**Who and why**
- Moulding shops that run and repair their own presses. Hand removal of sprues costs them an operator and an uneven cycle.

**Product**
- A swing-arm sprue picker. It stands on the fixed platen, takes the sprue from the open mould and drops it beside the press.
- Middle price class; 300 a year.

**Performance**
- Payload 3 kg; sprues 4 to 10 mm thick.
- Vertical travel at least 800 mm. Raised, the empty gripper stays at least 50 mm above the platen's top.
- Grip point set 250 to 450 mm ahead of the platen's front edge, with a straight pull-back of at least 150 mm from any of them.
- Drops to either side; swing angle settable from 55° to 80°. The sprue turns at least 80° on the way.
- Adds no more than 3 s of mould-open time.
- One cycle every 20 s, round the clock, in halls up to 40 °C.
- A connection on the arm for the customer's suction cup.

**Fit**
- Platen: four M12 threads, 140 mm across and 75 mm front to back, the front pair 25 mm behind the edge.
- Headroom above the platen: 1,350 mm.
- Mass: 65 kg at most.
- Compressed air at 5 to 7 bar; 220 V mains, 50 W.

**Safety**
- Loss of air or power must not let the arm sink into the mould.
- Press signals to EUROMAP 12.

**Setting and repair**
- For mould changes it turns aside by hand, at least 80°, and comes back to the same place.
- A failed sensor on the moving arm is replaced without drawing in new cable.

**Maker**
- A mid-sized machine builder with machining, sheet metal, welding, painting and assembly; foundries, extruders, moulders, heat treaters and platers are in reach.

---

**Fifty watts cannot swing this arm**

Fully extended, the gripper hangs 1.35 m from the swing axis, so 3 kg alone asks 3 × 9.81 × 1.34 = 39 N m with the arm level. The arm's own weight comes on top. At 94 N m and 150°/s the swing takes about 250 W, five times the mains allowance. Electric axes are out. Air is there, and every motion only needs two end positions, so all axes are cylinders against stops. Electricity is left for valves and control: 1.1 A at 24 V, or 26 W.

**800 mm of travel under a low roof**

The swing axis lies 547 mm above the platen, which leaves the raised jaws 96 mm above its top. A single-stage lift would be simpler. Its cylinder needs about 115 mm beyond its stroke, so for 800 mm it is 915 mm long. Standing on the carriage 62 mm below the axis, it would end 1,400 mm up, over the limit.

I take two stages. A 32 mm cylinder moves the mast 450 mm. A toothed belt round two idlers on the mast, with one run clamped to the carriage and the other to the inner arm, doubles this to 900 mm. The price is half the force: the cylinder pulls up with 691 mm² × 0.6 = 415 N, and the gripper sees 207 N. If the tip rose as fast as it descends, at 1.8 m/s, it would brake at the upper stop over 40 mm, at about 41 m/s². With some 7 kg on the inner arm the belt would take 7 × (41 − 10), about 220 N of its 700 N. The belt could bear that, but the jaws might lose the sprue. At the works the throttle on the lift's upper port is therefore set to a rise of 1.2 m/s at the tip, which brakes at 18 m/s², and its needle is sealed with lacquer.

**Reach and pull-back on one pair of rails**

Two extruded members, 18 × 52 mm, run forward from a root bracket and are closed by an end plate. One central beam would put the arm to one side and load it in torsion; the pair lets the arm hang between its rails. With about 19 kg at the farthest reach, the bending moment at the root is some 104 N m, under 30 MPa even through the members' screw holes.

Each member carries a size 15 rail with two blocks, 64 mm apart. A 25 mm cylinder kicks the carriage up to 200 mm. Cylinder and front stop sit on one bracket, clamped to the rails by hand, so the grip point is a single setting. Two pins in the end plate stop the bracket before its jaws leave the rails.

**Either side, any angle, same home**

A rotary actuator would give even torque, but changing angle and side would mean resetting both ends. A 50 mm cylinder pushes a lever instead. The lever's slot is an arc of 290 mm radius about the cylinder's lower pin. Moving the crank pin along it changes the swing from 90° to 50°, to either side, and leaves home where it was. For the other side, the home stop's bracket is also turned over.

With the crank set for 90°, the lever arm is 37 mm at home and 80 mm at the far end. At 6 bar that gives 44 and 94 N m outward, and 39 N m for the last pull home, where the arm hangs nearly plumb.

The shaft runs in two sealed 6207 bearings, 98 mm apart. Beam and arm load them with roughly 150 N m, about 1.8 kN on the front one. The home stop is harsher: an estimated 49 J over 15 mm is 3.3 kN, every cycle. Its bracket is therefore C45 steel; at an estimated 150 to 185 MPa, aluminium would tire.

**Holding and turning a sprue**

The gripper's 20 mm piston drives a cross pin through curved slots in two jaws. The jaws turn evenly with the piston, so they press alike on thin and thick sprues: 75 N × 16 mm / 0.227 rad / 44 mm = 120 N each at the tip, before friction. The tips open to about 21 mm.

The wrist is a 16 mm rack piston on a 17-tooth pinion, 120 N × 8.5 mm = 1 N m. It shares the swing's valve, which saves a valve, but it cannot be commanded alone.

**When air or power fails**

A spring-driven plunger enters a catch on the inner arm at the top, but it holds only there. A pilot check throttle on the lift's lower port keeps the arm from sinking elsewhere. A button on it lets the trapped air out before service. The swing valve has a closed centre, and the grip valve keeps its last state.

The press's permission to close gets its 24 V only through the arm-up or the swing-out switch, so the processor alone cannot give it. The arm-up switch looks at the inner arm itself, so a broken belt is noticed.

**Aluminium above, iron below**

The column holds roughly 2.3 litres of metal. Iron instead of A356 would add 2.3 × 4.5 = 10 kg and use up the mass limit. The pedestal's weight bears straight on the platen, so it is cast iron.

At 300 a year, sand casting suits pedestal, column, carriage and swing lever: patterns are cheap, and the shapes carry draft and machining stock. Die casting tools would not pay. Members, mast, inner arm and mast cover are extruded 6063, because each is one section over 750 mm long. Most brackets and the gripper's housing are milled from 6061 plate, shafts and rings are turned, and boxes are laser cut and bent. Cylinders, rails, absorbers, bearings, valves and switches are bought.

**Hoses that move 900 mm**

A 28 mm conduit arches to the carriage and a 17 mm one to the inner arm's top, where tubes run down a duct inside the arm. One of them brings vacuum to a port under the arm. Three carriage sockets and one on the wrist take plugged sensor leads.

**Assembly and setting aside**

The swivel is built first: two steel rings with hardened index bushes at 0° and 90°, a retainer below, and a clamp that draws the rings together. Column, index pin, air supply, valve box, shaft and swing drive follow, then the beam. The finished arm slides on the rails from the front, followed by the kick drive and end plate. The control box comes last. For service, the gripper comes off with one clamp, and the belt lies behind a cover held by four screws.

**Check against the brief**

The model that follows still lacks two changes asked for below, to the swing and to the lift's holding. Both must be made before release.

- Payload 3 kg: missed at 5 bar, to be tested at 6. At 90° the extended arm needs an estimated 75 to 80 N m; the cylinder gives 94 at 6 bar but only 79 at 5 bar, so the full payload is not assured there. The swing needs a 63 mm cylinder, 3,117 mm² × 0.5 × 0.08 m = 125 N m at 5 bar; its room beside the column and the harder blow on the home stop have to be worked out. At the upper stop, after a rise at 1.8 m/s, the sprue would pull with 3 × 31 = 93 N, and the jaws' teeth would have to hold at a coefficient of about 0.4 at 6 bar and 0.5 at 5 bar. That would leave no margin against a thrown sprue. With the rise throttled to 1.2 m/s the pull is 3 × (18 − 10) = 24 N, for 0.25 s more. Lowering beside the press then pulls hardest: braked from 1.8 m/s over 130 mm, 55° out, 3 × (12.5 + 5.6) = 54 N, a coefficient of about 0.3 at 5 bar. If sprues slip in the test, the descent must be throttled too.
- Sprues 4 to 10 mm: the opening is met; grip to be tested.
- Travel: met, 900 mm for the 800 asked. Raised clearance: met, 96 mm, at least 50 needed; a longer runner hangs below the platen's top, and closing must then wait for the swing.
- Grip point and pull-back: met. The full 200 mm is available from 269 to 508 mm, and 181 mm at 250.
- Swing 50° to 90°, either side: met in range; the thin conduit's slack at the farthest reach, swung to the valve box's side, is to be tested. Sprue turn 90°: met in range. With the arm level, the 0.85 N m left at 5 bar turns 3 kg only if its centre lies within 29 mm of the wrist's axis. The buyer has still to be asked whether his sprues do; if not, the wrist needs a larger piston.
- Mould-open time: about 1.95 s from the planned speeds, with the rise throttled, before starting, braking and valve delays; to be tested.
- Duty and 40 °C: to be tested; the life of belt, absorbers and cylinders must be worked out for 1.6 million cycles a year. The box has a fan.
- Suction connection: met, a plugged M5 port.
- Platen pattern: met, 140 × 75 mm, the front pair 25 mm behind the edge. Headroom: met at the mast, 1,200 of 1,350 mm; the conduits' arches are to be tested. Mass: met, 54.8 of 65 kg, which leaves 10 kg for the two changes.
- Air and mains: met, as the 26 W load leaves 24 of the 50 W for the supply's losses, apart from the payload at 5 bar.
- No sinking: provided for; leakage past the check throttle, and past the swing valve with the arm out, to be tested. Holding the arm against a rise is missed: trapped air may still lift it. The lift cylinder must therefore get a spring-applied rod lock, freed by hand for setting, that holds both ways against more than 750 N: the full piston's 804 mm² × 0.7 = 563 N, and (5 + 2 × 7) × 9.81 = 186 N from an estimated 5 kg of mast and the inner arm, which counts twice through the belt. It makes the cylinder longer and dearer, and a place under the carriage must still be found that keeps the raised gripper 50 mm above the platen.
- EUROMAP 12 signals: provided; to be tested on a press.
- Turning aside: met, 90° where 80° would do, indexed.
- Arm sensors: met, all four unplug.
- Price: not costed; parts and hours must be priced before release.

design.py (build123d, millimetres) builds the pieces and their assembly, and ends with product, the parts list, where each made piece names the folder of its shop programs. Its other words: bodies: what moves as one, the first standing still; joins: how the copies of a body hold; joints: a tree, each at 0 in the pose drawn; stops: copies that meet at the end of a range; loops: pins that close a linkage; couples: gears, screws, belts and cables; followers: pushed along until they touch; springs: their two ends; cables: drawn only; order: each copy with the way it comes from, and how far; show: about six seconds of the product at work; stands: false if it is held, hung or bolted down; mounted: what a wall, door or bench holds; pushed: stays until it is moved on; edge: stands at a table's edge; part_of: the larger machine; yearly: how many are made in a year; spec: the ratings, loads, sizes and flows of such a product; drives: what moves each axis; tools: tool points with their payload. Part 1 of 6:

FILE: design.py
"""Telescopic swing-arm sprue picker for injection moulding machines, air driven."""
import math
from functools import cache

from build123d import *


X, Y, Z = Vector(1, 0, 0), Vector(0, 1, 0), Vector(0, 0, 1)
SIDES = (-1, 1)
DRAFT, CAST_R = 1.5, 2  # sand castings
SLOPE = math.tan(math.radians(DRAFT))
LEAD = 0.5  # lead-in chamfer of bores and shaft ends
PRESS = 0.02  # holes for dowels and small bearings are this much tight
POINT = math.tan(math.radians(20))  # a 140 degree drill's point, per mm of radius
PITCH = {3: 0.5, 4: 0.7, 5: 0.8, 6: 1, 8: 1.25, 10: 1.5, 12: 1.75}
FINE = 1.5  # pitch of cylinder noses, absorbers and glands
ROD_PITCH = 1.25  # piston rod thread M10 x 1.25
CLEAR = {3: 3.4, 4: 4.5, 5: 5.5, 6: 6.6, 8: 9, 10: 11, 12: 14}
SINK = {3: 6.5, 4: 8, 5: 10, 6: 11, 8: 15, 10: 18}
G18, G18_PITCH = 9.73, 0.907  # port thread G1/8

AXIS_Z = 547
SWING_NOW, SWING_RANGE = 9, 90
SWIVEL_RANGE = 90
ARM_X = -323
KICK_FORWARD, KICK_STROKE = 95, 200
MAST_STROKE = 450  # the belt doubles it to 900 at the gripper
WRIST_RANGE = 90
JAW_RANGE = 13
LOCK_STROKE = 12

# Pedestal and swivel
FOOT_X, FOOT_W, FOOT_T = (-110, 68), 181, 16
FOOT_BOLTS = [(FOOT_X[0] + x, s * 70) for x in (25, 100) for s in SIDES]  # platen pattern, lines 140 apart
NECK_X, BODY_W = (-58, 56), 108
BODY_R, WALL = 10, 10
BASE_H, RING_D, RING_T = 130, 182, 10
PEDESTAL_TOP, COLUMN_BASE = BASE_H - RING_T, BASE_H + RING_T
PEDESTAL_FLANGE, COLUMN_FLANGE = PEDESTAL_TOP - 16, COLUMN_BASE + 13
RING_SCREWS = [(a * 39, b * 68) for a in SIDES for b in SIDES]
PEDESTAL_CORE, PEDESTAL_REGISTER, COLUMN_CORE, COLUMN_REGISTER, REGISTER_H = 90, 96, 72, 80, 3
SPIGOT_D, RETAINER_D, RETAINER_H, RETAINER_BORE = 64, 84, 37, 24
SWIVEL_PLAY = 0.15  # end play of the lower ring between upper ring and retainer, until the clamp takes it up
RETAINER_TOP = PEDESTAL_TOP - REGISTER_H - SWIVEL_PLAY
RETAINER_SCREWS, RETAINER_THREAD = [(a * 16, b * 16) for a in SIDES for b in SIDES], 16
INDEX_R, INDEX_PIN, INDEX_BODY, INDEX_STROKE, INDEX_CLEAR = 79, 8, 16, 8, 16.5  # the pin is too thick to drop into a ring screw's hole
INDEX_BUSH = 12  # hardened bush DIN 179 A 8 x 12 x 10
STOP_PIN_R, STOP_PIN = 56, 8
CLAMP_Z, CLAMP_POINT, CLAMP_GROOVE = 88, 3, 4  # swivel clamp on the far side: its cone bears on the lower flank of the retainer's groove
PLATE_X, PLATE_Z, PLATE_T, PLATE_Y = (-41, 42), (27, 95), 0.8, -56
PLATE_RIVETS, RIVET_D, RIVET_L = [(x - a * 4, z - b * 4) for a, x in zip(SIDES, PLATE_X) for b, z in zip(SIDES, PLATE_Z)], 2, 6
BOND_AT = (-26, -81)  # the screw that bonds the picker to the press

# Column
COLUMN_FRONT, COLUMN_NECK, COLUMN_REAR = -62, -45, 56
LEAN_Z = (330, 500)
HEAD_X, HEAD_D, NOSE_D = (-48, 72), 104, 100
BEARING = (35, 72, 17)  # 6207
HEAD_CORE, HEAD_ROOM = 64, 84
CAP_D, CAP_T, CAP_SPIGOT, CAP_BORE = 98, 5, 2, 62
CAP_SCREWS = [(a * 30, b * 30) for a in SIDES for b in SIDES]
SHIM_BORE, SHIM_T, END_PLAY = 56, 1, 0.1  # DIN 988 shims under the rear cap are chosen at assembly to leave this play
BEARING_X = (HEAD_X[0] + CAP_SPIGOT, HEAD_X[1] - CAP_SPIGOT - SHIM_T - END_PLAY - BEARING[2])
BOSS_Y, BOSS_D = 58, 16
BOX_SCREWS = [(x, z) for x in (-30, 44) for z in (212, 520)]
VALVE_BOX_SCREWS = [(x, z) for x in (-28, 40) for z in (378, 520)]
REGULATOR_AT = (28, 108, 268)  # its bowl drops past the flange, and a hand reaches its knob
REGULATOR_SCREWS = [(REGULATOR_AT[0] + s * 12, 300) for s in SIDES]
CABLE_WAY, CABLE_WAY_D = (8, 354), 28
LABEL_X, LABEL_Z = (-25, 27), (164, 186)
REAR_PAD_X = 58
NOTCH_X, NOTCH_Y, NOTCH_Z = 61, -46, (526, 542)  # in the barrel's near side

# Swing drive
ANCHOR_Z, CRANK_ARC = 170, 290  # the lever's slot is an arc about the cylinder's anchor, so a setting leaves home where it is
CRANK_Y, SLOT_Y = -28.5, 103  # the crank swings the beam 90 degrees from here, and 50 from either end of its slot
ANCHOR_DROP = AXIS_Z - ANCHOR_Z
CRANK_Z = math.sqrt(CRANK_ARC**2 - CRANK_Y**2) - ANCHOR_DROP
SLOT_W, BAND_W, COLLAR_SEAT_Z = 12.2, 40, -71
LEVER_X, LEVER_T, LEVER_HUB_W, LEVER_TOP, LEVER_BORE = (79, 128), 12, 70, 45, 30
LEVER_SCREW = (102, 31)
STUD_COLLAR, STUD_REACH, STUD_THREAD, EYE_W = 24, 21, 33, 16
EYE_ROOM = 16  # the flange is milled this far under the anchor, clear of the cylinder's eye
SWING_X = REAR_PAD_X + STUD_REACH + EYE_W / 2
SWING_BORE, SWING_STROKE, ROD_END_H = 50, 125, 50
PEG_R, PEG_D, PEG_X = 59, (18.5, 16), 88  # the lever's peg meets the swing absorber at home
BUFFER_X, BUFFER_Y, BUFFER_Z = 98, 21.5, AXIS_Z - PEG_R
BUFFER_T, BUFFER_ROOT_X, BUFFER_POST_Y = 20, REAR_PAD_X + 14, (24, 40)
SWING_BUFFER_D, SWING_BUFFER_L, SWING_BUFFER_STROKE, BUFFER_HEAD = 20, 73, 15, 26  # the absorber, and the bracket's square head round it
BUFFER_SCREWS = [(s * 12, BUFFER_Z) for s in SIDES]
SHAFT_X, COLLAR_D = (-128, LEVER_X[1]), 43
ROOT_KEY, LEVER_KEY = (10, 8, 56, -91), (8, 7, 36, 104)  # DIN 6885 width, height, length, middle
SLIT = 2

# Beam
BEAM_X, BEAM_Y, BEAM_T, BEAM_H = (-808, -54), 104, 18, 52
BEAM_WALL, BEAM_BACK = 2.5, 5
BEAM_SCREW_X, BEAM_SCREW_Z = (-798, -100, -66), 17
BEAM_DOWEL_X, DOWEL, DOWEL_L, DOWEL_OUT = (-92, -62), 6, 20, 9
ROOT_X, ROOT_H, ROOT_HUB_D = (-108, BEAM_X[1]), 50, 72
ROOT_LUG_X, ROOT_LUG_W, ROOT_SCREW = (-122, -90), 52, (-106, -45)
LUG_X, LUG_STEP_X, LUG_AT, LUG_W, LUG_H, LUG_FOOT = (-92, -56), -78, (-85, -94), 14, 13, 4  # tie-down lug on the root bracket
END_LIP, END_T = 4, 18
RAIL_W, RAIL_H, RAIL_WAIST, RAIL_PITCH, RAIL_SINK = 15, 12.5, 11, 60, 5.3  # size 15 low profile rail
GUIDE_H, GUIDE_W, GUIDE_L, GUIDE_STEEL, GUIDE_HOLES, GUIDE_FLANGE, FLANGE_HOLES, FLANGE_T = 24, 34, 57, 40, 26, 52, 41, 7
KICK_RAIL_X, KICK_RAIL_L = -439, 660
RAIL_Y, RAIL_SEAT_W = BEAM_Y + 1, RAIL_W + 0.15  # each kick rail drops into a milled groove
JAW_W, JAW_T, JAW_H, JAW_SCREW_H, JAW_HEEL = 20, 10, 36, 19, 1  # rail clamps, heights from the rail's base
LIP_H, LIP = (5.6, 8.4), 1.8  # the lips fill the rail's waist, so that a struck stop cannot cock
KICK_BRACKET_X, KICK_BRACKET_T, KICK_NOSE = -563, 16, 22
KICK_CYLINDER_L, KICK_CYLINDER_STROKE = 342, 250
REACH_FORWARD, REACH_PIN_AT, REACH_PIN_L = 200, (70, -6), 40  # two pins in the end plate stop the kick bracket before its jaws leave the rails
REACH_PIN_IN = REACH_PIN_L - (KICK_BRACKET_X - REACH_FORWARD - BEAM_X[0] - END_T)
KICK_STOP_T, ANVIL_HEAD = 24, 6.4
KICK_BUFFER_AT, KICK_BUFFER_X, KICK_BUFFER_L, KICK_BUFFER_STROKE = (-78, -43), -9, 88, 25
BUFFER_CAP = 12
KICK_REACH = KICK_BUFFER_L / 2 + BUFFER_CAP  # from the absorber's middle to a cap that is pressed home
FRONT_STOP_X = ARM_X + KICK_BUFFER_X - KICK_REACH - KICK_FORWARD
REAR_STOP_X = -236
REAR_STOP_TRAVEL = ARM_X + KICK_BUFFER_X + KICK_REACH + KICK_STROKE - KICK_FORWARD - REAR_STOP_X

# Carriage; from here to the gripper x counts from the gripper's axis and z from the swing axis
CARRIAGE_Z, CARRIAGE_DRAFT = (-82, 95), 1
CARRIAGE_Y = RAIL_Y - GUIDE_H
CARRIAGE_BACK, NEAR_WALL, FAR_WALL = 15, (-62.5, -54.5), 63.5
NEAR_TOP, FAR_TOP = 85, 80
RIB_X = (-38, -22)
KICK_GUIDES_X, LEDGE_H, LEDGE_T = (-52, 12), 6, 3  # two blocks on each rail take the arm's pitching, and lie against a ledge
LIFT_X, LIFT_D, LIFT_SEAT, LIFT_NOSE = -39, 36, -62, 24
LIFT_CYLINDER_L, LIFT_CYLINDER_STROKE, LIFT_PORT = 615, 500, 20
KICK_BOSS_X = -78
DOWN_BUFFER_AT, DOWN_LUG_Z, DOWN_BUFFER_TOP, DOWN_BUFFER_STROKE = (-80, 45), (66, 92), 104, 65
UP_BUFFER_AT, UP_BUFFER_THREAD, SHORT_BUFFER_L, SHORT_BUFFER_STROKE = (-65, 18), 49, 78, 20
MAST_GUIDES_Z, ARM_GUIDES_Z = (-50, 40), (-75, 45)
CONDUIT_AT, CONDUIT_SCREWS, CONDUIT_T = (-112, 77), [(-36, 72), (-8, 72)], 3
LOCK_AT, LOCK_X, LOCK_T = (-20, -147.5), (-36, 6), 10
LOCK_SCREWS, UP_SWITCH_AT = [(-27, -62), (-3, -62)], (-3, -134)
CATCH_X, CATCH_Y, CATCH_LEG, CATCH_LEG_T, CATCH_HOLE = (-32, 6), (62, 72), 28, 6, 14  # on the inner arm: the lock holds it and the arm-up switch sees it
CATCH_RAMP_Z, CATCH_RAMP, CATCH_SCREWS = (-129, -113), 30, [(-18, 35), (-6, 35)]  # the ramp pushes the plunger back when the arm is raised by hand
UP_SWITCH_GAP, LOCK_BITE = 1, 8
DISTRIBUTOR_AT, DISTRIBUTOR_SIZE, DISTRIBUTOR_PORTS, DISTRIBUTOR_SCREWS = (-15, -94.5), (52, 22, 14), (-13, 0, 13), (-22, 22)
LIFT_TIES_Z = (109, 269, 425)

# Mast and inner arm
MAST_W, MAST_Y, MAST_Z = 40, 38, (-126, 633)
MAST_PORTS, MAST_THREAD = [(a * 13, MAST_Y + b * 13) for a in SIDES for b in SIDES], 16
FOOT_PLATE_T, TOP_PLATE_T = 16, 12
MAST_RAIL_Y, MAST_RAIL_Z, ARM_RAIL_Z, LIFT_RAIL_L = 44, 255, 225, 750
GUIDE_SEAT_X = -MAST_W / 2 - GUIDE_H
ARM_W, ARM_T, ARM_Z = 34, 18, (-162, 625)
ARM_FACE = MAST_Y - MAST_W / 2 - GUIDE_H
ARM_Y, ARM_DUCT_Y = ARM_FACE - ARM_T / 2, -17
ARM_SCREWS = [(s * 12.5, ARM_Y) for s in SIDES]
COVER_X, COVER_Y, COVER_T = (-12, 27), -48, 5
COVER_WEB, COVER_CHANNELS = 2, [(-4.5, 14.5), (21.5, 25)]  # ribbed inside
COVER_SCREWS = [(x, z) for x in (-8, 18) for z in (MAST_Z[0] - FOOT_PLATE_T / 2, MAST_Z[1] + TOP_PLATE_T / 2)]
BELT_Y, BELT_W, BELT_PITCH, IDLER_TEETH, BELT_TEETH = -35.5, 9, 5, 16, 270  # HTD 5M
IDLER_R = IDLER_TEETH * BELT_PITCH / (2 * math.pi)
BELT_BACK, BELT_LAND, BELT_TIP = 14, IDLER_R - 0.57, 10.4
FORK_W, FORK_T, FORK_PIN, FORK_L, IDLER_PIN, IDLER_W = 24, 19, 57, 67, 5, 13
FORK_GAP = IDLER_W + 0.2  # the idler slips in between the cheeks
FORK_GUIDE, FORK_GUIDE_D, FORK_GUIDE_L, FORK_GUIDE_IN = 6, 4, 24, 8  # a pin beside its screw keeps each fork from turning
IDLER_Z = (MAST_Z[0] + FORK_PIN, MAST_Z[0] + FORK_PIN + (BELT_TEETH - IDLER_TEETH) * BELT_PITCH / 2)
BELT_PLATE_L, BELT_PLATE_W, BELT_PLATE_T, BELT_RIB = 40, 21, 6, (1.8, 1.5)
BELT_SCREWS = [(a * 7.5, b * 16.5) for a in SIDES for b in SIDES]
CARRIAGE_CLAMP_Z, ARM_CLAMPS_Z = 61, (481, 526)  # the arm's clamp has two grips, one for each end of the belt
ARM_FOOT_THREAD = 14
ARM_HEAD_T, ARM_HEAD_Y, ARM_HEAD_Z, ARM_HEAD_SCREWS = 6, (-46, -2), (440, 560), (450, 481)
ARM_GLAND_X, ARM_LUG_T, ARM_WINDOW_Z = 33.5, 12, (496, 536)  # the gland stands upright, so that its conduit passes the root hub at the nearest reach
STROKE_STOP_Z, STROKE_STOP_H, STROKE_JAWS, STRIKER_Z = 408, 40, (9.5, 30.5), (8, 22)
LIFT_NOW = STROKE_STOP_Z + STRIKER_Z[0] - DOWN_BUFFER_TOP - BUFFER_CAP  # the mast's stroke as the stop is set
STROKE_STOP_TRAVEL = MAST_STROKE - LIFT_NOW
LIMIT_PIN_AT = (32, STROKE_STOP_Z + STROKE_STOP_H + STROKE_STOP_TRAVEL + DOWEL / 2)  # keeps the belt clamp off the upper idler

# Wrist and gripper
ARM_FOOT_X, ARM_FOOT_Y, ARM_FOOT_T = (-24, 20), (-33, 42), 14
POST_X, POST_T, POST_H = (-20, 14), 10, 28
POST_SCREWS, VACUUM_PORT = [(6, -28), (6, 35)], (-12, 22)
WRIST_X, WRIST_Y, WRIST_H = (-25, 14), (-36, 63), 28
WRIST_Z = ARM_Z[0] - ARM_FOOT_T - POST_H - WRIST_H / 2
RACK_X, RACK_D, RACK_Y = -12, 16, (-32, 25.5)
MODULE, PINION_TEETH, PINION_W, BACKLASH = 1, 17, 10, 0.08
PINION_R = MODULE * PINION_TEETH / 2
RACK_STROKE = PINION_R * math.radians(WRIST_RANGE)
RACK_GAPS, RACK_SEALS = range(-5, 2), (-28.5, 22)  # each seal goes in from its own end, and neither crosses the pinion's window
SEAL_LEAD, SEAL_LEAD_ANGLE = 0.6, 30
WRIST_BEARING = (12, 21, 5)  # 6801
WRIST_SEAT = WRIST_BEARING[1] - PRESS
WRIST_CAP_W, WRIST_CAP_T, WRIST_PORT = 26, 12, 5.5
WRIST_CAP_SCREWS = [(a * 9.5, b * 10.5) for a in SIDES for b in SIDES]
WRIST_MARKS_Y, CAP_SEAL_SEAT = (-28, 45), (20, 1.2)
LEAD_SOCKET_Y, LEAD_SOCKET_L, LEAD_SOCKET_SCREWS = 26, 24, (-9.5, 9.5)  # for the gripper switch's plug
SHANK_D, SHANK_L, SLEEVE_H = 12, 15, 7
CLAMP_TOP, CLAMP_H, CLAMP_Y, CLAMP_SCREW_Y = WRIST_Z - WRIST_H / 2 - SLEEVE_H, 31, (-14, 28), 17
GRIP_T, GRIP_W, GRIP_L = 26, 34, 80
GRIP_TOP = CLAMP_TOP - CLAMP_H
GRIP_BORE, GRIP_DEPTH, GRIP_STROKE, GRIP_PORT_Z, GRIP_ROD, PISTON_H = 20, 62, 16, -11, 8, 10
GRIP_SCREW_Y, GRIP_SWITCH_Y = 13.5, 9.5
GRIP_VENT, GRIP_VENT_H, MAGNET_D, MAGNET_H = 3, 14, 8, 3
GRIP_SWITCH_L, GRIP_SWITCH_DROP = 12, 4  # set below the magnet, so that a 3 mm sprue between the jaws lets it go
HEAD_TOP = GRIP_TOP - GRIP_L
HEAD_W, HEAD_L, HEAD_ROOF, HEAD_SPIGOT = 38, 63, 14, 2
HEAD_MARKS, ROD_BUSH = [(s * 10.5, -12) for s in SIDES], (10, 12)  # wrapped bush 8 x 10 x 12
FINGER_T, FINGER_L, TONGUE_T = 14, 44, 4
PIVOT_Y, PIVOT_DROP, PIN_D, CROSS_PIN_H = 12, 57, 4, 16
CROSS_PIN_L = 12  # its ends run clear of the head's cheeks
PIVOT_Z = HEAD_TOP - PIVOT_DROP
SERRATIONS, SERRATION_DEPTH, FACE_LEAN = range(-42, -13, 2), 0.9, 4  # the tips shut first, and the faces are parallel on a 6 to 7 mm sprue
PISTON_TOP = HEAD_TOP + GRIP_DEPTH - GRIP_STROKE - 1
SPRING_OUTER, SPRING_WIRE, SPRING_FREE = 16, 1.3, 70
SPRING_FITTED = PISTON_TOP - PISTON_H - HEAD_TOP - HEAD_SPIGOT

# Control box, on the near side of the column
CHASSIS_T, COVER_SHEET, BEND_R = 2, 1.2, 2
BOX_X, BOX_Z, BOX_BEVEL = (-44, 58), (224, 511), 8
BOARD_T, BOARD_STANDOFF, COVER_STANDOFF = 1.6, 8, 45
CLINCH_HOLE, EARTH_STUD, TAG_T = 4.2, 4, 0.8  # self-clinching M3 nuts and standoffs, and M4 studs
BOX_BACK = -BOSS_Y - CHASSIS_T
BOX_FACE = BOX_BACK - BOARD_STANDOFF - BOARD_T - COVER_STANDOFF - COVER_SHEET
BOX_POSTS, BOARD_SCREWS = [(-14, 406), (13, 500), (48, 465)], [(-33, 470), (44, 386)]
BOARD_AT, BOARD_SIZE = (7, 442), (94, 128)
SUPPLY_AT = (7, 280)
SUPPLY_SCREWS = [(SUPPLY_AT[0] + a * 31, SUPPLY_AT[1] + b * 37) for a in SIDES for b in SIDES]
ROCKER_AT, ROCKER_CUT = (-19, 483), (22, 28.5)
FAN_AT, FAN_SIZE, FAN_HOLES, VENT_HOLE, VENT_PITCH = (-9.5, 441), 50, 40, 4.5, 6.5
BUTTON_AT, BUTTON_D, LAMPS_AT, LAMP_D = (36, 441), 16, [(30, 484), (34, 459)], 5
LOWER_PANEL_X, LOWER_PANEL_Z = -38, 196
TIE_POINTS = [(-24, 203), (38, 203)]
GROMMET_HOLE, EARTH_AT, COVER_EARTH_AT = 26, (-36, 344), (-92, 356)
PLUGS_AT = {"supply": (-36, -57), "valves": (-14, -57), "pendant": (21, -57), "carriage": (-21, -45), "swing in": (-8.5, -45), "swing out": (0, -45), "gripper": (8.5, -45), "grip air": (18.5, -45),
            "suction": (29.5, -45), "permits": (42.5, -22), "press": (42.5, 0), "stop": (42.5, 14), "fan": (-40, 12), "lamps": (39, 38)}  # on the board

# Valve box, on the far side
VALVE_X, VALVE_Z, VALVE_FACE, VALVE_BEVEL = (-47, 58), (332, 585), 149, 33
VALVE_BACK = BOSS_Y + CHASSIS_T
VALVE_COVER_SCREWS = [(76, 408), (76, 492)]
THICK_GLAND_AT, THIN_GLAND_AT, THICK_CONDUIT, THIN_CONDUIT = (-20, 120), (17, 126), 28, 17
MANIFOLD_AT, VALVE_PITCH, MANIFOLD_SIZE = (5.5, 452), 16, (94, 40, 22)
SUPPLY_VALVE_L = 28
MANIFOLD_SCREWS = [(MANIFOLD_AT[0] + s * 43.5, MANIFOLD_AT[1] + s * 12) for s in SIDES]
SENSORS_AT, EJECTOR_AT, EJECTOR_PORTS = [(-28, 546), (-4, 546)], (34, 546), (-8.5, 0, 8.5)
MAINS_AT, MAINS_CUT, AIR_INLET_AT = (-22, 94), (32, 27.5), (37, 94)  # cut-out of a fused IEC C14 inlet
VALVE_EARTH_AT, VALVE_COVER_EARTH_AT, UNIT_T = (-35, 356), (-30, 420), 16
PRESS_SOCKET_X, PENDANT_SOCKET_X = 34, 2


def place(point, way=Z, across=None):
    """A location at point whose z runs along way."""
    return Plane(origin=point, z_dir=way, x_dir=across).location


def around(middle, size):
    return middle - size / 2, middle + size / 2


def mid(span):
    return (span[0] + span[1]) / 2


def length(span):
    return span[1] - span[0]


def polar(radius, degrees):
    return radius * math.cos(math.radians(degrees)), radius * math.sin(math.radians(degrees))


def mirrored(half):
    """A whole outline from its half on the +u side."""
    return [*half, *[(-p[0], *p[1:]) for p in reversed(half) if p[0]]]


def block(xs, ys, zs, mode=Mode.ADD):
    with Locations((mid(xs), mid(ys), mid(zs))):
        Box(abs(length(xs)), abs(length(ys)), abs(length(zs)), mode=mode)


def pegs(points, way, d, height, tip=None, mode=Mode.ADD):
    """Cylinders from each point along way, or cones that end at the diameter tip."""
    with Locations(*[place(p, way) for p in points]):
        if tip is None:
            Cylinder(d / 2, height, align=(Align.CENTER, Align.CENTER, Align.MIN), mode=mode)
        else:
            Cone(d / 2, tip / 2, height, align=(Align.CENTER, Align.CENTER, Align.MIN), mode=mode)


def moved(points, way, distance):
    return [Vector(p) + way * distance for p in points]


def holes(points, way, d, depth):
    pegs(points, way, d, depth, mode=Mode.SUBTRACT)


def lead_in(points, way, d, size=LEAD, angle=45):
    pegs(points, way, d + 2 * size, size / math.tan(math.radians(angle)), tip=d, mode=Mode.SUBTRACT)


def drilled(points, way, d, depth):
    """Blind holes that end in the drill's point."""
    holes(points, way, d, depth)
    pegs(moved(points, way, depth), way, d, d / 2 * POINT, tip=0, mode=Mode.SUBTRACT)


def tap_drill(size, pitch=None):
    return round(size - (pitch or PITCH[size]) + 0.001, 1)


def tapped(points, way, size, depth, pitch=None):
    """Blind threads, drilled three pitches deeper."""
    drilled(points, way, tap_drill(size, pitch), depth + 3 * (pitch or PITCH[size]))
    holes(points, way, size, depth)


def sunk(points, way, size, sink, depth):
    """Counterbored clearance holes for socket screws."""
    holes(points, way, CLEAR[size], depth)
    holes(points, way, SINK[size], sink)


def outline_face(corners):
    """The face inside corners (u, v) or (u, v, radius)."""
    points, bends = [Vector(*c[:2]) for c in corners], []
    for before, here, after, corner in zip(points[-1:] + points, points, points[1:] + points[:1], corners):
        a, b = (before - here).normalized(), (after - here).normalized()
        radius, half = corner[2] if len(corner) > 2 else 0, math.acos(max(-1, a.dot(b))) / 2
        back = radius / math.tan(half)
        bends.append((here + a * back, radius and here + (a + b).normalized() * (radius / math.sin(half) - radius), here + b * back))
    edges = []
    for (start, crown, end), following in zip(bends, bends[1:] + bends[:1]):
        if (end - start).length > 1e-6:
            edges.append(Edge.make_three_point_arc(start, crown, end))
        if (following[0] - end).length > 1e-6:
            edges.append(Edge.make_line(end, following[0]))
    face = Face(Wire(edges))
    return face if face.normal_at().Z > 0 else -face


def outline(corners, mode=Mode.ADD):
    add(outline_face(corners), mode=mode)


def corners_of(us, vs, radius=0):
    return [(us[0], vs[0], radius), (us[1], vs[0], radius), (us[1], vs[1], radius), (us[0], vs[1], radius)]


def turned(profile, mode=Mode.ADD):
    """Revolves corners (diameter, z) or (diameter, z, radius) about Z."""
    revolve(Plane.XZ * outline_face([(c[0] / 2, *c[1:]) for c in profile]), Axis.Z, mode=mode)


def groove(root, zs):
    turned(corners_of((root, 2 * root), zs), Mode.SUBTRACT)


def hexagon(flats, zs, mode=Mode.ADD):
    extrude(Plane.XY.offset(zs[0]) * outline_face([polar(flats / math.sqrt(3), 60 * k) for k in range(6)]), length(zs), mode=mode)


def parted(us, vs, radius):
    """A rounded rectangle whose sides lean in from a parting line on v = 0, for draft."""
    lean = [abs(v) * SLOPE for v in vs]
    return [(us[1], 0, 0), (us[1] - lean[1], vs[1], radius), (us[0] + lean[1], vs[1], radius), (us[0], 0, 0), (us[0] + lean[0], vs[0], radius), (us[1] - lean[0], vs[0], radius)]


def strip(path, thickness, radius):
    """The section of a bent sheet: path is one face of it, and the metal lies to its left."""
    points, left, right = [Vector(*p) for p in path], [], []
    ways = [(b - a).normalized() for a, b in zip(points, points[1:])]
    for point, a, b in zip(points, ways[:1] + ways, ways + ways[-1:]):
        normal, turn = Z.cross(a + b).normalized(), a.cross(b).Z
        inner = point + normal * thickness / normal.dot(Z.cross(a))
        radii = (0, 0) if abs(turn) < 1e-9 else (radius + thickness, radius) if turn > 0 else (radius, radius + thickness)
        right.append((point.X, point.Y, radii[0]))
        left.append((inner.X, inner.Y, radii[1]))
    return right + left[::-1]


def inside_corners(part):
    """The sharp hollow edges of a casting."""
    sides = {}
    for face in part.faces():
        for edge in face.edges():
            sides.setdefault(edge, []).append(face.normal_at(edge @ 0.5))
    sharp = [(edge, (normals[0] - normals[-1]).normalized() * 0.2) for edge, normals in sides.items() if normals[0].get_angle(normals[-1]) > 20]
    return [edge for edge, step in sharp if all(part.is_inside(edge @ 0.5 + step * side) for side in SIDES)]


def rail_holes(middle, rail_length):
    count = int((rail_length - 20) // RAIL_PITCH) + 1
    return [middle + (k - (count - 1) / 2) * RAIL_PITCH for k in range(count)]


def guide_holes(across=GUIDE_HOLES):
    return [(a * GUIDE_HOLES / 2, b * across / 2) for a in SIDES for b in SIDES]


# ---------------------------------------------------------------- pedestal and swivel


def flange_disc(zs):
    """A round flange whose faces are drafted from the parting on y = 0."""
    with BuildPart() as disc:
        pegs([(0, 0, zs[0])], Z, RING_D, length(zs))
        with BuildSketch(Plane.YZ):
            outline(mirrored([(0, zs[0]), (RING_D, zs[0] + RING_D * SLOPE), (RING_D, zs[1] - RING_D * SLOPE), (0, zs[1])]))
        extrude(amount=RING_D, both=True, mode=Mode.INTERSECT)
    return disc.part


@cache
def pedestal_blank():
    """The pedestal's outside as cast, with stock on foot, flange and name plate pad."""
    half, lean = FOOT_W / 2, FOOT_W / 2 * SLOPE
    with BuildPart() as blank:
        with BuildSketch(Plane.XY.offset(-5)):
            outline([(FOOT_X[0], 0), (FOOT_X[0] + lean, -half, 15), (FOOT_X[1] - lean, -half, 70), (FOOT_X[1], 0), (FOOT_X[1] - lean, half, 70), (FOOT_X[0] + lean, half, 15)])
        extrude(amount=FOOT_T + 10)
        with BuildSketch(Plane.YZ):
            outline(mirrored([(0, -4.5), (FOOT_W, -4.5 + 2 * lean), (FOOT_W, FOOT_T + 4 - 2 * lean), (0, FOOT_T + 4)]))
        extrude(amount=FOOT_W, both=True, mode=Mode.INTERSECT)
        with BuildSketch(Plane.XY.offset(FOOT_T / 2)):
            outline(parted(NECK_X, around(0, BODY_W), BODY_R))
        extrude(amount=PEDESTAL_FLANGE)
        add(flange_disc((PEDESTAL_FLANGE - 4, PEDESTAL_TOP + 4.5)))
        with BuildSketch(Plane.XZ):  # front rib
            outline([(NECK_X[0] + 6, FOOT_T - 5), (NECK_X[0] + 6, PEDESTAL_FLANGE + 5), (NECK_X[0] - 8, PEDESTAL_FLANGE + 5), (NECK_X[0] - 8, FOOT_T + 15, 26), (NECK_X[0] - 40, FOOT_T - 5)])
        extrude(amount=6, both=True, taper=10)
        with BuildSketch(Plane.XZ.offset(BODY_W / 2 - 1)):
            outline(corners_of((PLATE_X[0] - 2, PLATE_X[1] + 2), (PLATE_Z[0] - 2, PLATE_Z[1] + 2), 4))
        extrude(amount=-PLATE_Y - BODY_W / 2 + 2.5, taper=10)
        fillet(inside_corners(blank.part), CAST_R)
    return blank.part


@cache
def pedestal_room():
    with BuildPart() as room:
        with BuildSketch(Plane.XY.offset(-30)):
            outline(parted((NECK_X[0] + WALL, NECK_X[1] - WALL + 1), around(0, BODY_W - 2 * WALL + 4), 18))
        extrude(amount=PEDESTAL_FLANGE + 24)
        pegs([(0, 0, 0)], Z, PEDESTAL_CORE, PEDESTAL_TOP + 30)
    return room.part


def make_pedestal():
    wide = around(0, 2 * FOOT_W)
    with BuildPart() as pedestal:
        add(pedestal_blank())
        add(pedestal_room(), mode=Mode.SUBTRACT)
        block(wide, wide, (-10, 0), Mode.SUBTRACT)
        block(wide, wide, (PEDESTAL_TOP, BASE_H), Mode.SUBTRACT)
        block(wide, (-FOOT_W, PLATE_Y), (FOOT_T, PEDESTAL_FLANGE), Mode.SUBTRACT)
        block(wide, (-PLATE_Y, FOOT_W), (FOOT_T, PEDESTAL_FLANGE), Mode.SUBTRACT)
        holes([(0, 0, PEDESTAL_TOP)], -Z, PEDESTAL_REGISTER, REGISTER_H + 1)
        lead_in([(0, 0, PEDESTAL_TOP)], -Z, PEDESTAL_REGISTER)
        holes([(*p, 0) for p in FOOT_BOLTS], Z, CLEAR[12], FOOT_T)
        holes([(*p, 0) for p in RING_SCREWS], Z, CLEAR[8], PEDESTAL_TOP)  # on through the foot, for the driver
        holes([(0, BODY_W / 2, CLAMP_Z)], -Y, 8, BODY_W / 4)
        holes([(*BOND_AT, 0)], Z, 8, FOOT_T)
        drilled([(x, PLATE_Y, z) for x, z in PLATE_RIVETS], Y, RIVET_D, RIVET_L)
    return pedestal.part


def make_name_plate():
    with BuildPart() as plate:
        with BuildSketch():
            outline(corners_of(PLATE_X, PLATE_Z, 2))
        extrude(amount=PLATE_T)
        holes(PLATE_RIVETS, Z, RIVET_D + 0.3, PLATE_T)
    return plate.part


RING_RIM = [(RING_D - 3, 0), (RING_D, 1.5), (RING_D, RING_T - 1.5), (RING_D - 3, RING_T)]
LOWER_RING = [(SPIGOT_D + 1, -REGISTER_H), (PEDESTAL_REGISTER - 1.2, -REGISTER_H), (PEDESTAL_REGISTER - 0.2, LEAD - REGISTER_H), (PEDESTAL_REGISTER - 0.2, 0), *RING_RIM,
              (SPIGOT_D + 2, RING_T), (SPIGOT_D, RING_T - 1), (SPIGOT_D, LEAD - REGISTER_H)]
UPPER_RING = [(RETAINER_BORE, RETAINER_TOP - BASE_H), (SPIGOT_D - 2.06, RETAINER_TOP - BASE_H), (SPIGOT_D - 0.06, RETAINER_TOP - BASE_H + 1), (SPIGOT_D - 0.06, 0), *RING_RIM,
              (COLUMN_REGISTER - 0.05, RING_T), (COLUMN_REGISTER - 0.05, RING_T + REGISTER_H - LEAD), (COLUMN_REGISTER - 1.05, RING_T + REGISTER_H), (RETAINER_BORE, RING_T + REGISTER_H)]
INDEX_HOLES = [polar(INDEX_R, 180 + a) for a in (0, SWIVEL_RANGE)]
RETAINER = [(RETAINER_BORE, 0), (RETAINER_D - 2, 0), (RETAINER_D, 1), (RETAINER_D, RETAINER_H - 1), (RETAINER_D - 2, RETAINER_H), (RETAINER_BORE, RETAINER_H)]
GROOVE_Z = CLAMP_Z + 1 - RETAINER_TOP + RETAINER_H  # above the clamp's axis, so that the cone draws the rings face to face
RETAINER_GROOVE = [(RETAINER_D - 2 * depth, GROOVE_Z + side * (CLAMP_GROOVE - depth)) for side, depth in ((-1, 0), (-1, CLAMP_GROOVE - 0.5), (1, CLAMP_GROOVE - 0.5), (1, 0))]
CLAMP_TIP_Y = RETAINER_D / 2 - CLAMP_POINT + 1


def make_lower_ring():
    with BuildPart() as ring:
        turned(LOWER_RING)
        holes([(*p, 0) for p in RING_SCREWS], Z, 8, RING_T)
        index = [(*p, RING_T) for p in INDEX_HOLES]
        holes(index, -Z, INDEX_BUSH, RING_T)
        lead_in(index, -Z, INDEX_BUSH)
        with BuildSketch(Plane.XY.offset(RING_T)):  # the stop pin's groove
            SlotArc(Edge.make_circle(STOP_PIN_R, start_angle=0.4, end_angle=SWIVEL_RANGE - 0.4), STOP_PIN + 1)
        extrude(amount=-7, mode=Mode.SUBTRACT)
    return ring.part


def make_upper_ring():
    with BuildPart() as ring:
        turned(UPPER_RING)
        holes([(*p, 0) for p in RING_SCREWS], Z, 8, RING_T)
        holes([(-INDEX_R, 0, 0)], Z, INDEX_CLEAR, RING_T)
        holes([(STOP_PIN_R, 0, 0)], Z, STOP_PIN - PRESS, RING_T)
        tapped([(*p, RETAINER_TOP - BASE_H) for p in RETAINER_SCREWS], Z, 8, RETAINER_THREAD)
    return ring.part


def make_retainer():
    with BuildPart() as retainer:
        turned(RETAINER)
        turned(RETAINER_GROOVE, Mode.SUBTRACT)
        sunk([(*p, 0) for p in RETAINER_SCREWS], Z, 8, 9, RETAINER_H)
    return retainer.part


# ---------------------------------------------------------------- column and swing


def column_side(inset, zs):
    """The column seen from the side, inset by a wall."""
    return [(COLUMN_REAR - inset, zs[0]), (COLUMN_REAR - inset, zs[1]), (COLUMN_NECK + inset, zs[1]), (COLUMN_NECK + inset, LEAN_Z[1], 500),
            (COLUMN_FRONT + inset, LEAN_Z[0], 900), (COLUMN_FRONT + inset, zs[0])]


COLUMN_BOSSES = {-1: BOX_SCREWS, 1: VALVE_BOX_SCREWS + REGULATOR_SCREWS}


@cache
def column_blank():
    """The column's outside as cast, with stock on flange, head and bosses."""
    half, foot = BODY_W / 2, COLUMN_BASE + 6
    with BuildPart() as blank:
        with BuildSketch(Plane.XZ):
            outline(column_side(0, (foot - 10, AXIS_Z + BODY_W)))
        extrude(amount=half + 5, both=True, taper=DRAFT)
        with BuildSketch(Plane.YZ):
            outline([(half, foot), (half, AXIS_Z + half, half), (-half, AXIS_Z + half, half), (-half, foot)])
        extrude(amount=BODY_W, both=True, mode=Mode.INTERSECT)
        rims = [e for e in blank.edges() if e.center().Z > foot + 1 and abs(e.center().Y) > 1 and abs(e.tangent_at(0.5).X) < 0.5
                and (abs(e.center().Y) > half - 0.01 or e.center().Z > AXIS_Z)]
        fillet(rims, BODY_R)
        with BuildPart():  # barrel round the bearings
            pegs([(HEAD_X[0] - 4, 0, AXIS_Z)], X, NOSE_D, 30)
            pegs([(HEAD_X[1] + 4, 0, AXIS_Z)], -X, HEAD_D, 40)
            with BuildSketch(Plane.XY.offset(AXIS_Z)):
                outline(parted((HEAD_X[0] - 3.5, HEAD_X[1] + 3.5), around(0, BODY_W), 0))
            extrude(amount=BODY_W, both=True, mode=Mode.INTERSECT)
        add(flange_disc((COLUMN_BASE - 4.5, COLUMN_FLANGE + 4)))
        for side, bosses in COLUMN_BOSSES.items():
            pegs([(x, side * (half - 8), z) for x, z in bosses], Y * side, BOSS_D + 3, BOSS_Y - half + 10, tip=BOSS_D)
        with BuildSketch(Plane.XZ.offset(half - 1)):  # raised panel for the maker's mark
            outline(corners_of(LABEL_X, LABEL_Z, 3))
        extrude(amount=2.5, taper=20)
        with BuildSketch(Plane.XZ.offset(-NOTCH_Y)):
            outline(corners_of((NOTCH_X, HEAD_X[1] + 8), NOTCH_Z, 2))
        extrude(amount=8, taper=-5, mode=Mode.SUBTRACT)
        with BuildSketch(Plane.XZ):  # pads for the cylinder's anchor and the absorber bracket
            outline(corners_of((COLUMN_REAR - 8, REAR_PAD_X + 3), (COLUMN_BASE + 8, ANCHOR_Z + 16), 3))
        extrude(amount=16, both=True, taper=DRAFT)
        with BuildSketch(Plane.XZ):
            outline(corners_of((COLUMN_REAR - 8, REAR_PAD_X + 3), around(BUFFER_Z, BUFFER_T + 8), 3))
        extrude(amount=half - BODY_R - 1, both=True, taper=DRAFT)
        fillet([e for e in inside_corners(blank.part) if e.center().Z < COLUMN_FLANGE + 5], CAST_R)
    return blank.part


@cache
def column_room():
    with BuildPart() as room:
        with BuildSketch(Plane.XZ):
            outline(column_side(WALL, (ANCHOR_Z + 15, AXIS_Z - 15)))
        extrude(amount=BODY_W / 2 - WALL, both=True, taper=DRAFT)
        fillet([e for e in room.edges() if abs(e.center().Y) > 1 and abs(e.tangent_at(0.5).Z) > 0.5], BODY_R)
        block((-BODY_W, BEARING_X[0] + BEARING[2] + 5), around(0, BODY_W), (AXIS_Z - 50, AXIS_Z), Mode.SUBTRACT)
        pegs([(BEARING_X[0] + BEARING[2] + 4, 0, AXIS_Z)], X, HEAD_ROOM, length(BEARING_X) - BEARING[2] - 10)
        pegs([(HEAD_X[0] - 35, 0, AXIS_Z)], X, HEAD_CORE, length(HEAD_X) + 70)
        pegs([(0, 0, COLUMN_BASE - 50)], Z, COLUMN_CORE, 110)
    return room.part


def make_column():
    wide, flange = around(0, 2 * RING_D), (COLUMN_FLANGE, COLUMN_FLANGE + 10)
    with BuildPart() as column:
        add(column_blank())
        add(column_room(), mode=Mode.SUBTRACT)
        block(wide, wide, (0, COLUMN_BASE), Mode.SUBTRACT)
        for side in SIDES:
            block(wide, (side * BOSS_Y, side * RING_D), (COLUMN_FLANGE, 2 * AXIS_Z), Mode.SUBTRACT)
        block((-RING_D, COLUMN_FRONT - 5), wide, flange, Mode.SUBTRACT)
        block((-RING_D, HEAD_X[0]), wide, around(AXIS_Z, HEAD_D), Mode.SUBTRACT)
        block((HEAD_X[1], RING_D), wide, around(AXIS_Z, BODY_W), Mode.SUBTRACT)
        block((REAR_PAD_X, RING_D), wide, (ANCHOR_Z - EYE_ROOM, BUFFER_Z + BUFFER_T / 2 + 0.5), Mode.SUBTRACT)
        holes([(HEAD_X[0], 0, AXIS_Z)], X, BEARING[1], length(HEAD_X))
        for x, way in zip(HEAD_X, (X, -X)):
            lead_in([(x, 0, AXIS_Z)], way, BEARING[1])
            tapped([(x, y, AXIS_Z + z) for y, z in CAP_SCREWS], way, 5, 12.5)
        holes([(0, 0, COLUMN_BASE)], Z, COLUMN_REGISTER, REGISTER_H + 1)
        lead_in([(0, 0, COLUMN_BASE)], Z, COLUMN_REGISTER)
        holes([(*p, COLUMN_BASE) for p in RING_SCREWS], Z, CLEAR[8], COLUMN_FLANGE - COLUMN_BASE)
        holes([(-INDEX_R, 0, COLUMN_BASE)], Z, INDEX_BODY, COLUMN_FLANGE - COLUMN_BASE)
        for side, bosses in COLUMN_BOSSES.items():
            tapped([(x, side * BOSS_Y, z) for x, z in bosses], Y * -side, 5, 9.5)
        holes([(CABLE_WAY[0], -BOSS_Y, CABLE_WAY[1])], Y, CABLE_WAY_D, 2 * BOSS_Y)
        holes([(REAR_PAD_X, 0, ANCHOR_Z)], -X, 12, 30)
        holes([(REAR_PAD_X, y, z) for y, z in BUFFER_SCREWS], -X, 8, 20)
    return column.part


BEARING_CAP = [(CAP_BORE, -CAP_SPIGOT), (BEARING[1] - 1.1, -CAP_SPIGOT), (BEARING[1] - 0.1, LEAD - CAP_SPIGOT), (BEARING[1] - 0.1, 0), (CAP_D, 0), (CAP_D, CAP_T - LEAD), (CAP_D - 1, CAP_T), (CAP_BORE, CAP_T)]
SPACER_L = length(BEARING_X) - BEARING[2]
SHAFT_SPACER = [(BEARING[0] + 1, 0), (COLLAR_D - 1, 0), (COLLAR_D - 1, SPACER_L), (BEARING[0] + 1, SPACER_L)]
SHAFT_THREAD = (BEARING_X[1] + BEARING[2], LEVER_X[0])
SHAFT_FRONT = [(BEARING[0] - 2.02, SHAFT_X[0]), (BEARING[0] - 0.02, SHAFT_X[0] + 1), (BEARING[0] - 0.02, BEAM_X[1]), (COLLAR_D, BEAM_X[1])]
SHAFT_REAR = [(COLLAR_D, BEARING_X[0]), (BEARING[0], BEARING_X[0]), (BEARING[0], LEVER_X[0] - 1), (BEARING[0] - 2, LEVER_X[0]), (LEVER_BORE - 0.02, LEVER_X[0]),
              (LEVER_BORE - 0.02, SHAFT_X[1] - 1), (LEVER_BORE - 2.02, SHAFT_X[1])]


def make_bearing_cap():
    with BuildPart() as cap:
        turned(BEARING_CAP)
        screws = [(*p, CAP_T) for p in CAP_SCREWS]
        holes(screws, -Z, CLEAR[5], CAP_T)
        lead_in(screws, -Z, CLEAR[5], 2.85)  # ISO 10642 M5
    return cap.part


def make_shaft_spacer():
    with BuildPart() as spacer:
        turned(SHAFT_SPACER)
    return spacer.part


def key_seat(key, d):
    """How far from the axis the keyway's floor lies in a shaft, and its roof in a hub (DIN 6885)."""
    return d / 2 - key[1] + 3, d / 2 + 3.3


def make_swing_shaft():
    with BuildPart() as shaft:
        turned([(0, SHAFT_X[0]), *SHAFT_FRONT, *SHAFT_REAR, (0, SHAFT_X[1])])
        for key, d, side in ((ROOT_KEY, BEARING[0], 1), (LEVER_KEY, LEVER_BORE, -1)):
            with BuildSketch(Plane(origin=(side * key_seat(key, d)[0], 0, key[3]), x_dir=Z, z_dir=X * side)):
                SlotOverall(key[2], key[0])
            extrude(amount=key[1], mode=Mode.SUBTRACT)
    return shaft.part


CRANK_ANGLE, SLOT_ANGLE = (math.degrees(math.asin(y / CRANK_ARC)) for y in (CRANK_Y, SLOT_Y))


def lever_arc():
    """The middle line of the slot."""
    return Pos(0, -ANCHOR_DROP) * Edge.make_circle(CRANK_ARC, start_angle=90 - SLOT_ANGLE, end_angle=90 + SLOT_ANGLE)


@cache
def lever_blank():
    """The lever as cast, parted on its rear face."""
    half, plate = LEVER_HUB_W / 2, LEVER_X[1] - LEVER_T
    with BuildPart() as blank:
        with BuildSketch(Plane.YZ.offset(LEVER_X[1] + 1.5)) as anchor:
            SlotArc(lever_arc(), BAND_W)
            outline([(half, LEVER_TOP, 10), (-half, LEVER_TOP, 10), (-half, -90), (half, -90)])
            fillet([v for v in anchor.vertices() if abs(abs(v.X) - half) < 0.01 and v.Y < 0], 62)
        extrude(amount=-LEVER_T - 3, taper=DRAFT)
        with BuildSketch(Plane.YZ.offset(plate - 1.5)):
            outline([(half - 1, LEVER_TOP - 1, 9), (1 - half, LEVER_TOP - 1, 9), (1 - half, -32, 30), (half - 1, -32, 30)])
        extrude(amount=LEVER_X[0] - plate - 0.5, taper=DRAFT)
        with BuildSketch(Plane.YZ.offset(plate - 1.5)):  # sunk panels in the web
            for side in SIDES:
                outline([(side * y, z, 3.5) for y, z in ((14, -40), (25, -40), (43, -67), (14, -67))])
        extrude(amount=5, taper=10, mode=Mode.SUBTRACT)
        pegs([(plate - 1.5, 0, -PEG_R)], -X, PEG_D[0], plate - 1.5 - PEG_X, tip=PEG_D[1])
        fillet([e for e in inside_corners(blank.part) if e.center().Z < -38], CAST_R)
    return blank.part


def make_swing_lever():
    wide, plate, half = around(0, 400), LEVER_X[1] - LEVER_T, LEVER_HUB_W / 2
    with BuildPart() as lever:
        add(lever_blank())
        block((0, LEVER_X[0]), wide, wide, Mode.SUBTRACT)
        block((LEVER_X[1], 200), wide, wide, Mode.SUBTRACT)
        block((0, plate), wide, (-200, COLLAR_SEAT_Z), Mode.SUBTRACT)
        holes([(PEG_X, 0, -PEG_R)], X, CLEAR[6], LEVER_X[1] - PEG_X)  # for the M6 shipping bolt, which is taken out before use
        holes([(LEVER_X[0], 0, 0)], X, LEVER_BORE, length(LEVER_X))
        lead_in([(LEVER_X[0], 0, 0)], X, LEVER_BORE)
        block(LEVER_X, around(0, LEVER_KEY[0]), (-key_seat(LEVER_KEY, LEVER_BORE)[1], 0), Mode.SUBTRACT)
        with BuildSketch(Plane.YZ.offset(plate)):
            SlotArc(lever_arc(), SLOT_W)
        extrude(amount=LEVER_T, mode=Mode.SUBTRACT)
        block(LEVER_X, around(0, SLIT), (0, LEVER_TOP), Mode.SUBTRACT)
        sunk([(LEVER_SCREW[0], -half, LEVER_SCREW[1])], Y, 8, 11, half)
        holes([(LEVER_SCREW[0], 0, LEVER_SCREW[1])], Y, 8, half)
    return lever.part


STUD_GROOVE = (STUD_REACH + EYE_W + 0.2, STUD_REACH + EYE_W + 1.35)  # DIN 6799 9
STUD_END = STUD_GROOVE[1] + 3
STUD_FLATS, STUD_RELIEF = 21, (-3, 0)
STUD_SHANK = [(9.6, -STUD_THREAD), (12, 1.2 - STUD_THREAD), (12, 0), (STUD_COLLAR, 0)]
STUD_PIN = [(10.96, STUD_END), (11.96, STUD_END - LEAD), (11.96, STUD_REACH), (STUD_COLLAR - 6, STUD_REACH), (STUD_COLLAR, STUD_REACH - 3)]
STUD_GROOVES = [(9.4, STUD_RELIEF), (9, STUD_GROOVE)]


def make_pivot_stud():
    with BuildPart() as stud:
        turned([(0, -STUD_THREAD), *STUD_SHANK, *STUD_PIN[::-1], (0, STUD_END)])
        for root, span in STUD_GROOVES:
            groove(root, span)
        for side in SIDES:
            block(around(0, STUD_COLLAR), (side * STUD_FLATS / 2, side * STUD_COLLAR), (6, STUD_REACH), Mode.SUBTRACT)
    return stud.part

def make_absorber_bracket():
    (near, far), (neck, end) = BUFFER_POST_Y, around(BUFFER_X, BUFFER_HEAD)
    with BuildPart() as bracket:  # turned over, it serves the other side of discharge
        with BuildSketch():
            outline([(REAR_PAD_X, -22, 1), (BUFFER_ROOT_X, -22, 3), (BUFFER_ROOT_X, near, 5.2), (end, near, 2), (end, far, 2), (REAR_PAD_X, far, 1)])
        extrude(amount=BUFFER_HEAD / 2, both=True)
        with BuildSketch(Plane.XZ):  # thinner toward the root, which lies under the bearing cap
            for side in SIDES:
                outline([(REAR_PAD_X, side * BUFFER_T / 2), (neck, side * BUFFER_T / 2, 3.2), (neck, side * BUFFER_HEAD), (REAR_PAD_X, side * BUFFER_HEAD)])
        extrude(amount=far, both=True, mode=Mode.SUBTRACT)
        holes([(BUFFER_X, near, 0)], Y, SWING_BUFFER_D, far - near)
        holes([(REAR_PAD_X, y, 0) for y, _ in BUFFER_SCREWS], X, CLEAR[8], BUFFER_ROOT_X - REAR_PAD_X)
        holes([(REAR_PAD_X, 0, 0)], X, 6, BUFFER_ROOT_X - REAR_PAD_X)  # takes the shipping bolt
    return bracket.part


# ---------------------------------------------------------------- beam and kick


def make_root_bracket():
    hub, lug, half = ROOT_HUB_D / 2, ROOT_LUG_W / 2, ROOT_H / 2
    with BuildPart() as root:
        with BuildSketch(Plane.YZ.offset(ROOT_X[0])) as bar:
            Rectangle(2 * BEAM_Y, ROOT_H)
            Circle(hub)
            fillet([v for v in bar.vertices() if abs(v.X) < hub and abs(abs(v.Y) - half) < 0.01], 12)
        extrude(amount=length(ROOT_X))
        pegs([(SHAFT_X[0], 0, 0)], X, ROOT_HUB_D, ROOT_X[0] - SHAFT_X[0])
        with BuildSketch(Plane.YZ.offset(ROOT_LUG_X[0])) as ear:
            Circle(hub)
            outline([(-lug, 0), (-lug, ROOT_SCREW[1] - 15, 4), (lug, ROOT_SCREW[1] - 15, 4), (lug, 0)])
            fillet([v for v in ear.vertices() if abs(abs(v.X) - lug) < 0.01 and v.Y > -hub], 12)
        extrude(amount=ROOT_X[0] - ROOT_LUG_X[0])
        with BuildSketch(Plane.YZ.offset(ROOT_X[0])):
            outline([(-lug - 14, 0), (-lug - 14, -half), (-lug, -half, 12), (-lug, ROOT_SCREW[1] - 15, 4), (lug, ROOT_SCREW[1] - 15, 4), (lug, -half, 12), (lug + 14, -half), (lug + 14, 0)])
        extrude(amount=ROOT_LUG_X[1] - ROOT_X[0])
        with BuildSketch(Plane.YZ.offset(ROOT_X[1])):  # pockets
            for side in SIDES:
                outline(corners_of((side * (hub + 4), side * (BEAM_Y - 22)), around(0, ROOT_H - 16), 9))
        extrude(amount=10 - length(ROOT_X), mode=Mode.SUBTRACT)
        along = (SHAFT_X[0], ROOT_X[1])
        holes([(SHAFT_X[0], 0, 0)], X, BEARING[0], length(along))
        lead_in([(ROOT_X[1], 0, 0)], -X, BEARING[0], 1)
        block(along, around(0, ROOT_KEY[0]), (0, key_seat(ROOT_KEY, BEARING[0])[1]), Mode.SUBTRACT)
        block(along, around(0, SLIT), (-ROOT_HUB_D, 0), Mode.SUBTRACT)
        sunk([(ROOT_SCREW[0], -lug - 1, ROOT_SCREW[1])], Y, 10, 10, lug + 1)
        holes([(ROOT_SCREW[0], 0, ROOT_SCREW[1])], Y, 10, lug)
        for side in SIDES:
            tapped([(x, side * BEAM_Y, s * BEAM_SCREW_Z) for x in BEAM_SCREW_X[1:] for s in SIDES], Y * -side, 6, 14)
            holes([(x, side * BEAM_Y, 0) for x in BEAM_DOWEL_X], Y * -side, DOWEL - PRESS, 24)
        tapped([(*LUG_AT, half)], -Z, 5, 8)
    return root.part


def make_root_lug():
    with BuildPart() as lug:
        with BuildSketch(Plane.XZ):
            outline([(LUG_X[0], 0), (LUG_X[1], 0), (LUG_X[1], LUG_H), (LUG_STEP_X, LUG_H), (LUG_STEP_X, LUG_FOOT), (LUG_X[0], LUG_FOOT)])
        extrude(amount=LUG_W / 2, both=True)
        holes([(LUG_AT[0], 0, 0)], Z, CLEAR[5], LUG_FOOT)
        holes([(mid((LUG_STEP_X, LUG_X[1])), 0, 0)], Z, 6, LUG_H)  # M6 for the transit strap
    return lug.part


BEAM_SKIN = [(0, BEAM_H / 2, 1), (BEAM_T - 4.5, BEAM_H / 2, 8), (BEAM_T, 0.6), (BEAM_T - 0.6, 0)]
BEAM_SECTION = [*BEAM_SKIN, *[(c[0], -c[1], *c[2:]) for c in BEAM_SKIN[-2::-1]]]
BEAM_ROOMS = [[(BEAM_BACK, s * 4.5, 1), (BEAM_T - BEAM_WALL - 0.8, s * 4.5, 1), (BEAM_T - BEAM_WALL - 4.1, s * (BEAM_H / 2 - BEAM_WALL), 5), (BEAM_BACK, s * (BEAM_H / 2 - BEAM_WALL), 0.5)] for s in SIDES]
DOWEL_SEAT = (DOWEL + 0.05, DOWEL_OUT + 2)


def make_beam_member():
    with BuildPart() as member:
        with BuildSketch(Plane.YZ.offset(BEAM_X[0])):
            outline(BEAM_SECTION)
            for room in BEAM_ROOMS:
                outline(room, Mode.SUBTRACT)
        extrude(amount=length(BEAM_X))
        sunk([(x, BEAM_T, s * BEAM_SCREW_Z) for x in BEAM_SCREW_X for s in SIDES], -Y, 6, BEAM_T - BEAM_BACK, BEAM_T)
        block(BEAM_X, (0, RAIL_Y - BEAM_Y), around(0, RAIL_SEAT_W), Mode.SUBTRACT)
        tapped([(x, RAIL_Y - BEAM_Y, 0) for x in rail_holes(KICK_RAIL_X, KICK_RAIL_L)], Y, 4, 10.5)
        seats = [(x, 0, 0) for x in BEAM_DOWEL_X]
        drilled(seats, Y, DOWEL_SEAT[0] - 0.25, DOWEL_SEAT[1] + 1.5)
        holes(seats, Y, *DOWEL_SEAT)
    return member.part


def make_end_plate():
    top, outer = BEAM_H / 2, BEAM_Y + BEAM_T
    with BuildPart() as plate:
        with BuildSketch(Plane.YZ.offset(-END_LIP)):
            outline(mirrored([(0, -44), (30, -44, 24), (52, -top, 16), (outer - 4.5, -top, 8), (outer, 0, 20), (outer - 4.5, top, 8), (42, top, 8), (30, -19, 26), (0, -19)]))
        extrude(amount=END_LIP + END_T)
        for side in SIDES:
            block((0, END_T), (side * BEAM_Y, side * outer), around(0, BEAM_H), Mode.SUBTRACT)
            tapped([(BEAM_SCREW_X[0] - BEAM_X[0], side * BEAM_Y, s * BEAM_SCREW_Z) for s in SIDES], Y * -side, 6, 14)
        seats = [(END_T, s * REACH_PIN_AT[0], REACH_PIN_AT[1]) for s in SIDES]
        drilled(seats, -X, DOWEL - PRESS - 0.2, REACH_PIN_IN + 1.5)
        holes(seats, -X, DOWEL - PRESS, REACH_PIN_IN)
    return plate.part


FLANK = RAIL_W / 2
RAIL_GRIP = [(3, -FLANK - 11), (3, -FLANK), (LIP_H[0], -FLANK), (LIP_H[0], LIP - FLANK), (LIP_H[1], LIP - FLANK), (LIP_H[1], -FLANK), (RAIL_H + 1, -FLANK), (RAIL_H + 1, FLANK - JAW_HEEL)]


def rail_grip(side):
    """The fixed jaw of a clamp on a kick rail, as corners (y, z)."""
    return [(side * (RAIL_Y - c[0]), *c[1:]) for c in RAIL_GRIP]


def make_rail_jaw():
    with BuildPart() as jaw:  # x from the rail's base, z from the rail's middle
        with BuildSketch(Plane.XZ):
            outline([(3, FLANK), (LIP_H[0], FLANK), (LIP_H[0], FLANK - LIP), (LIP_H[1], FLANK - LIP), (LIP_H[1], FLANK), (JAW_H - 4, FLANK), (JAW_H - 4, FLANK - JAW_HEEL), (JAW_H, FLANK - JAW_HEEL),
                     (JAW_H, FLANK + JAW_T), (3, FLANK + JAW_T)])
        extrude(amount=JAW_W / 2, both=True)
        holes([(JAW_SCREW_H, 0, FLANK)], Z, CLEAR[6], JAW_T)
    return jaw.part


def make_kick_bracket():
    under, top, (y, z) = -FLANK - 11, FLANK - JAW_HEEL, KICK_BUFFER_AT
    with BuildPart() as bracket:
        with BuildSketch(Plane.YZ):
            outline(mirrored([(0, -23), (14, -23, 20), (30, under, 20), *rail_grip(1), (28, top, 10), (16, 20, 14), (0, 20)]))
            outline([(y + u, *c) for u, *c in mirrored([(18, under + 2), (18, under), (10, under, 6), (10, z - 10, 9)])])  # lug for the anvil bolt
        extrude(amount=KICK_BRACKET_T)
        holes([(0, 0, 0)], X, KICK_NOSE + 0.2, KICK_BRACKET_T)
        lead_in([(0, 0, 0)], X, KICK_NOSE + 0.2)
        holes([(0, y, z)], X, 10, KICK_BRACKET_T)
        tapped([(KICK_BRACKET_T / 2, s * (RAIL_Y - JAW_SCREW_H), top) for s in SIDES], -Z, 6, 17)
    return bracket.part
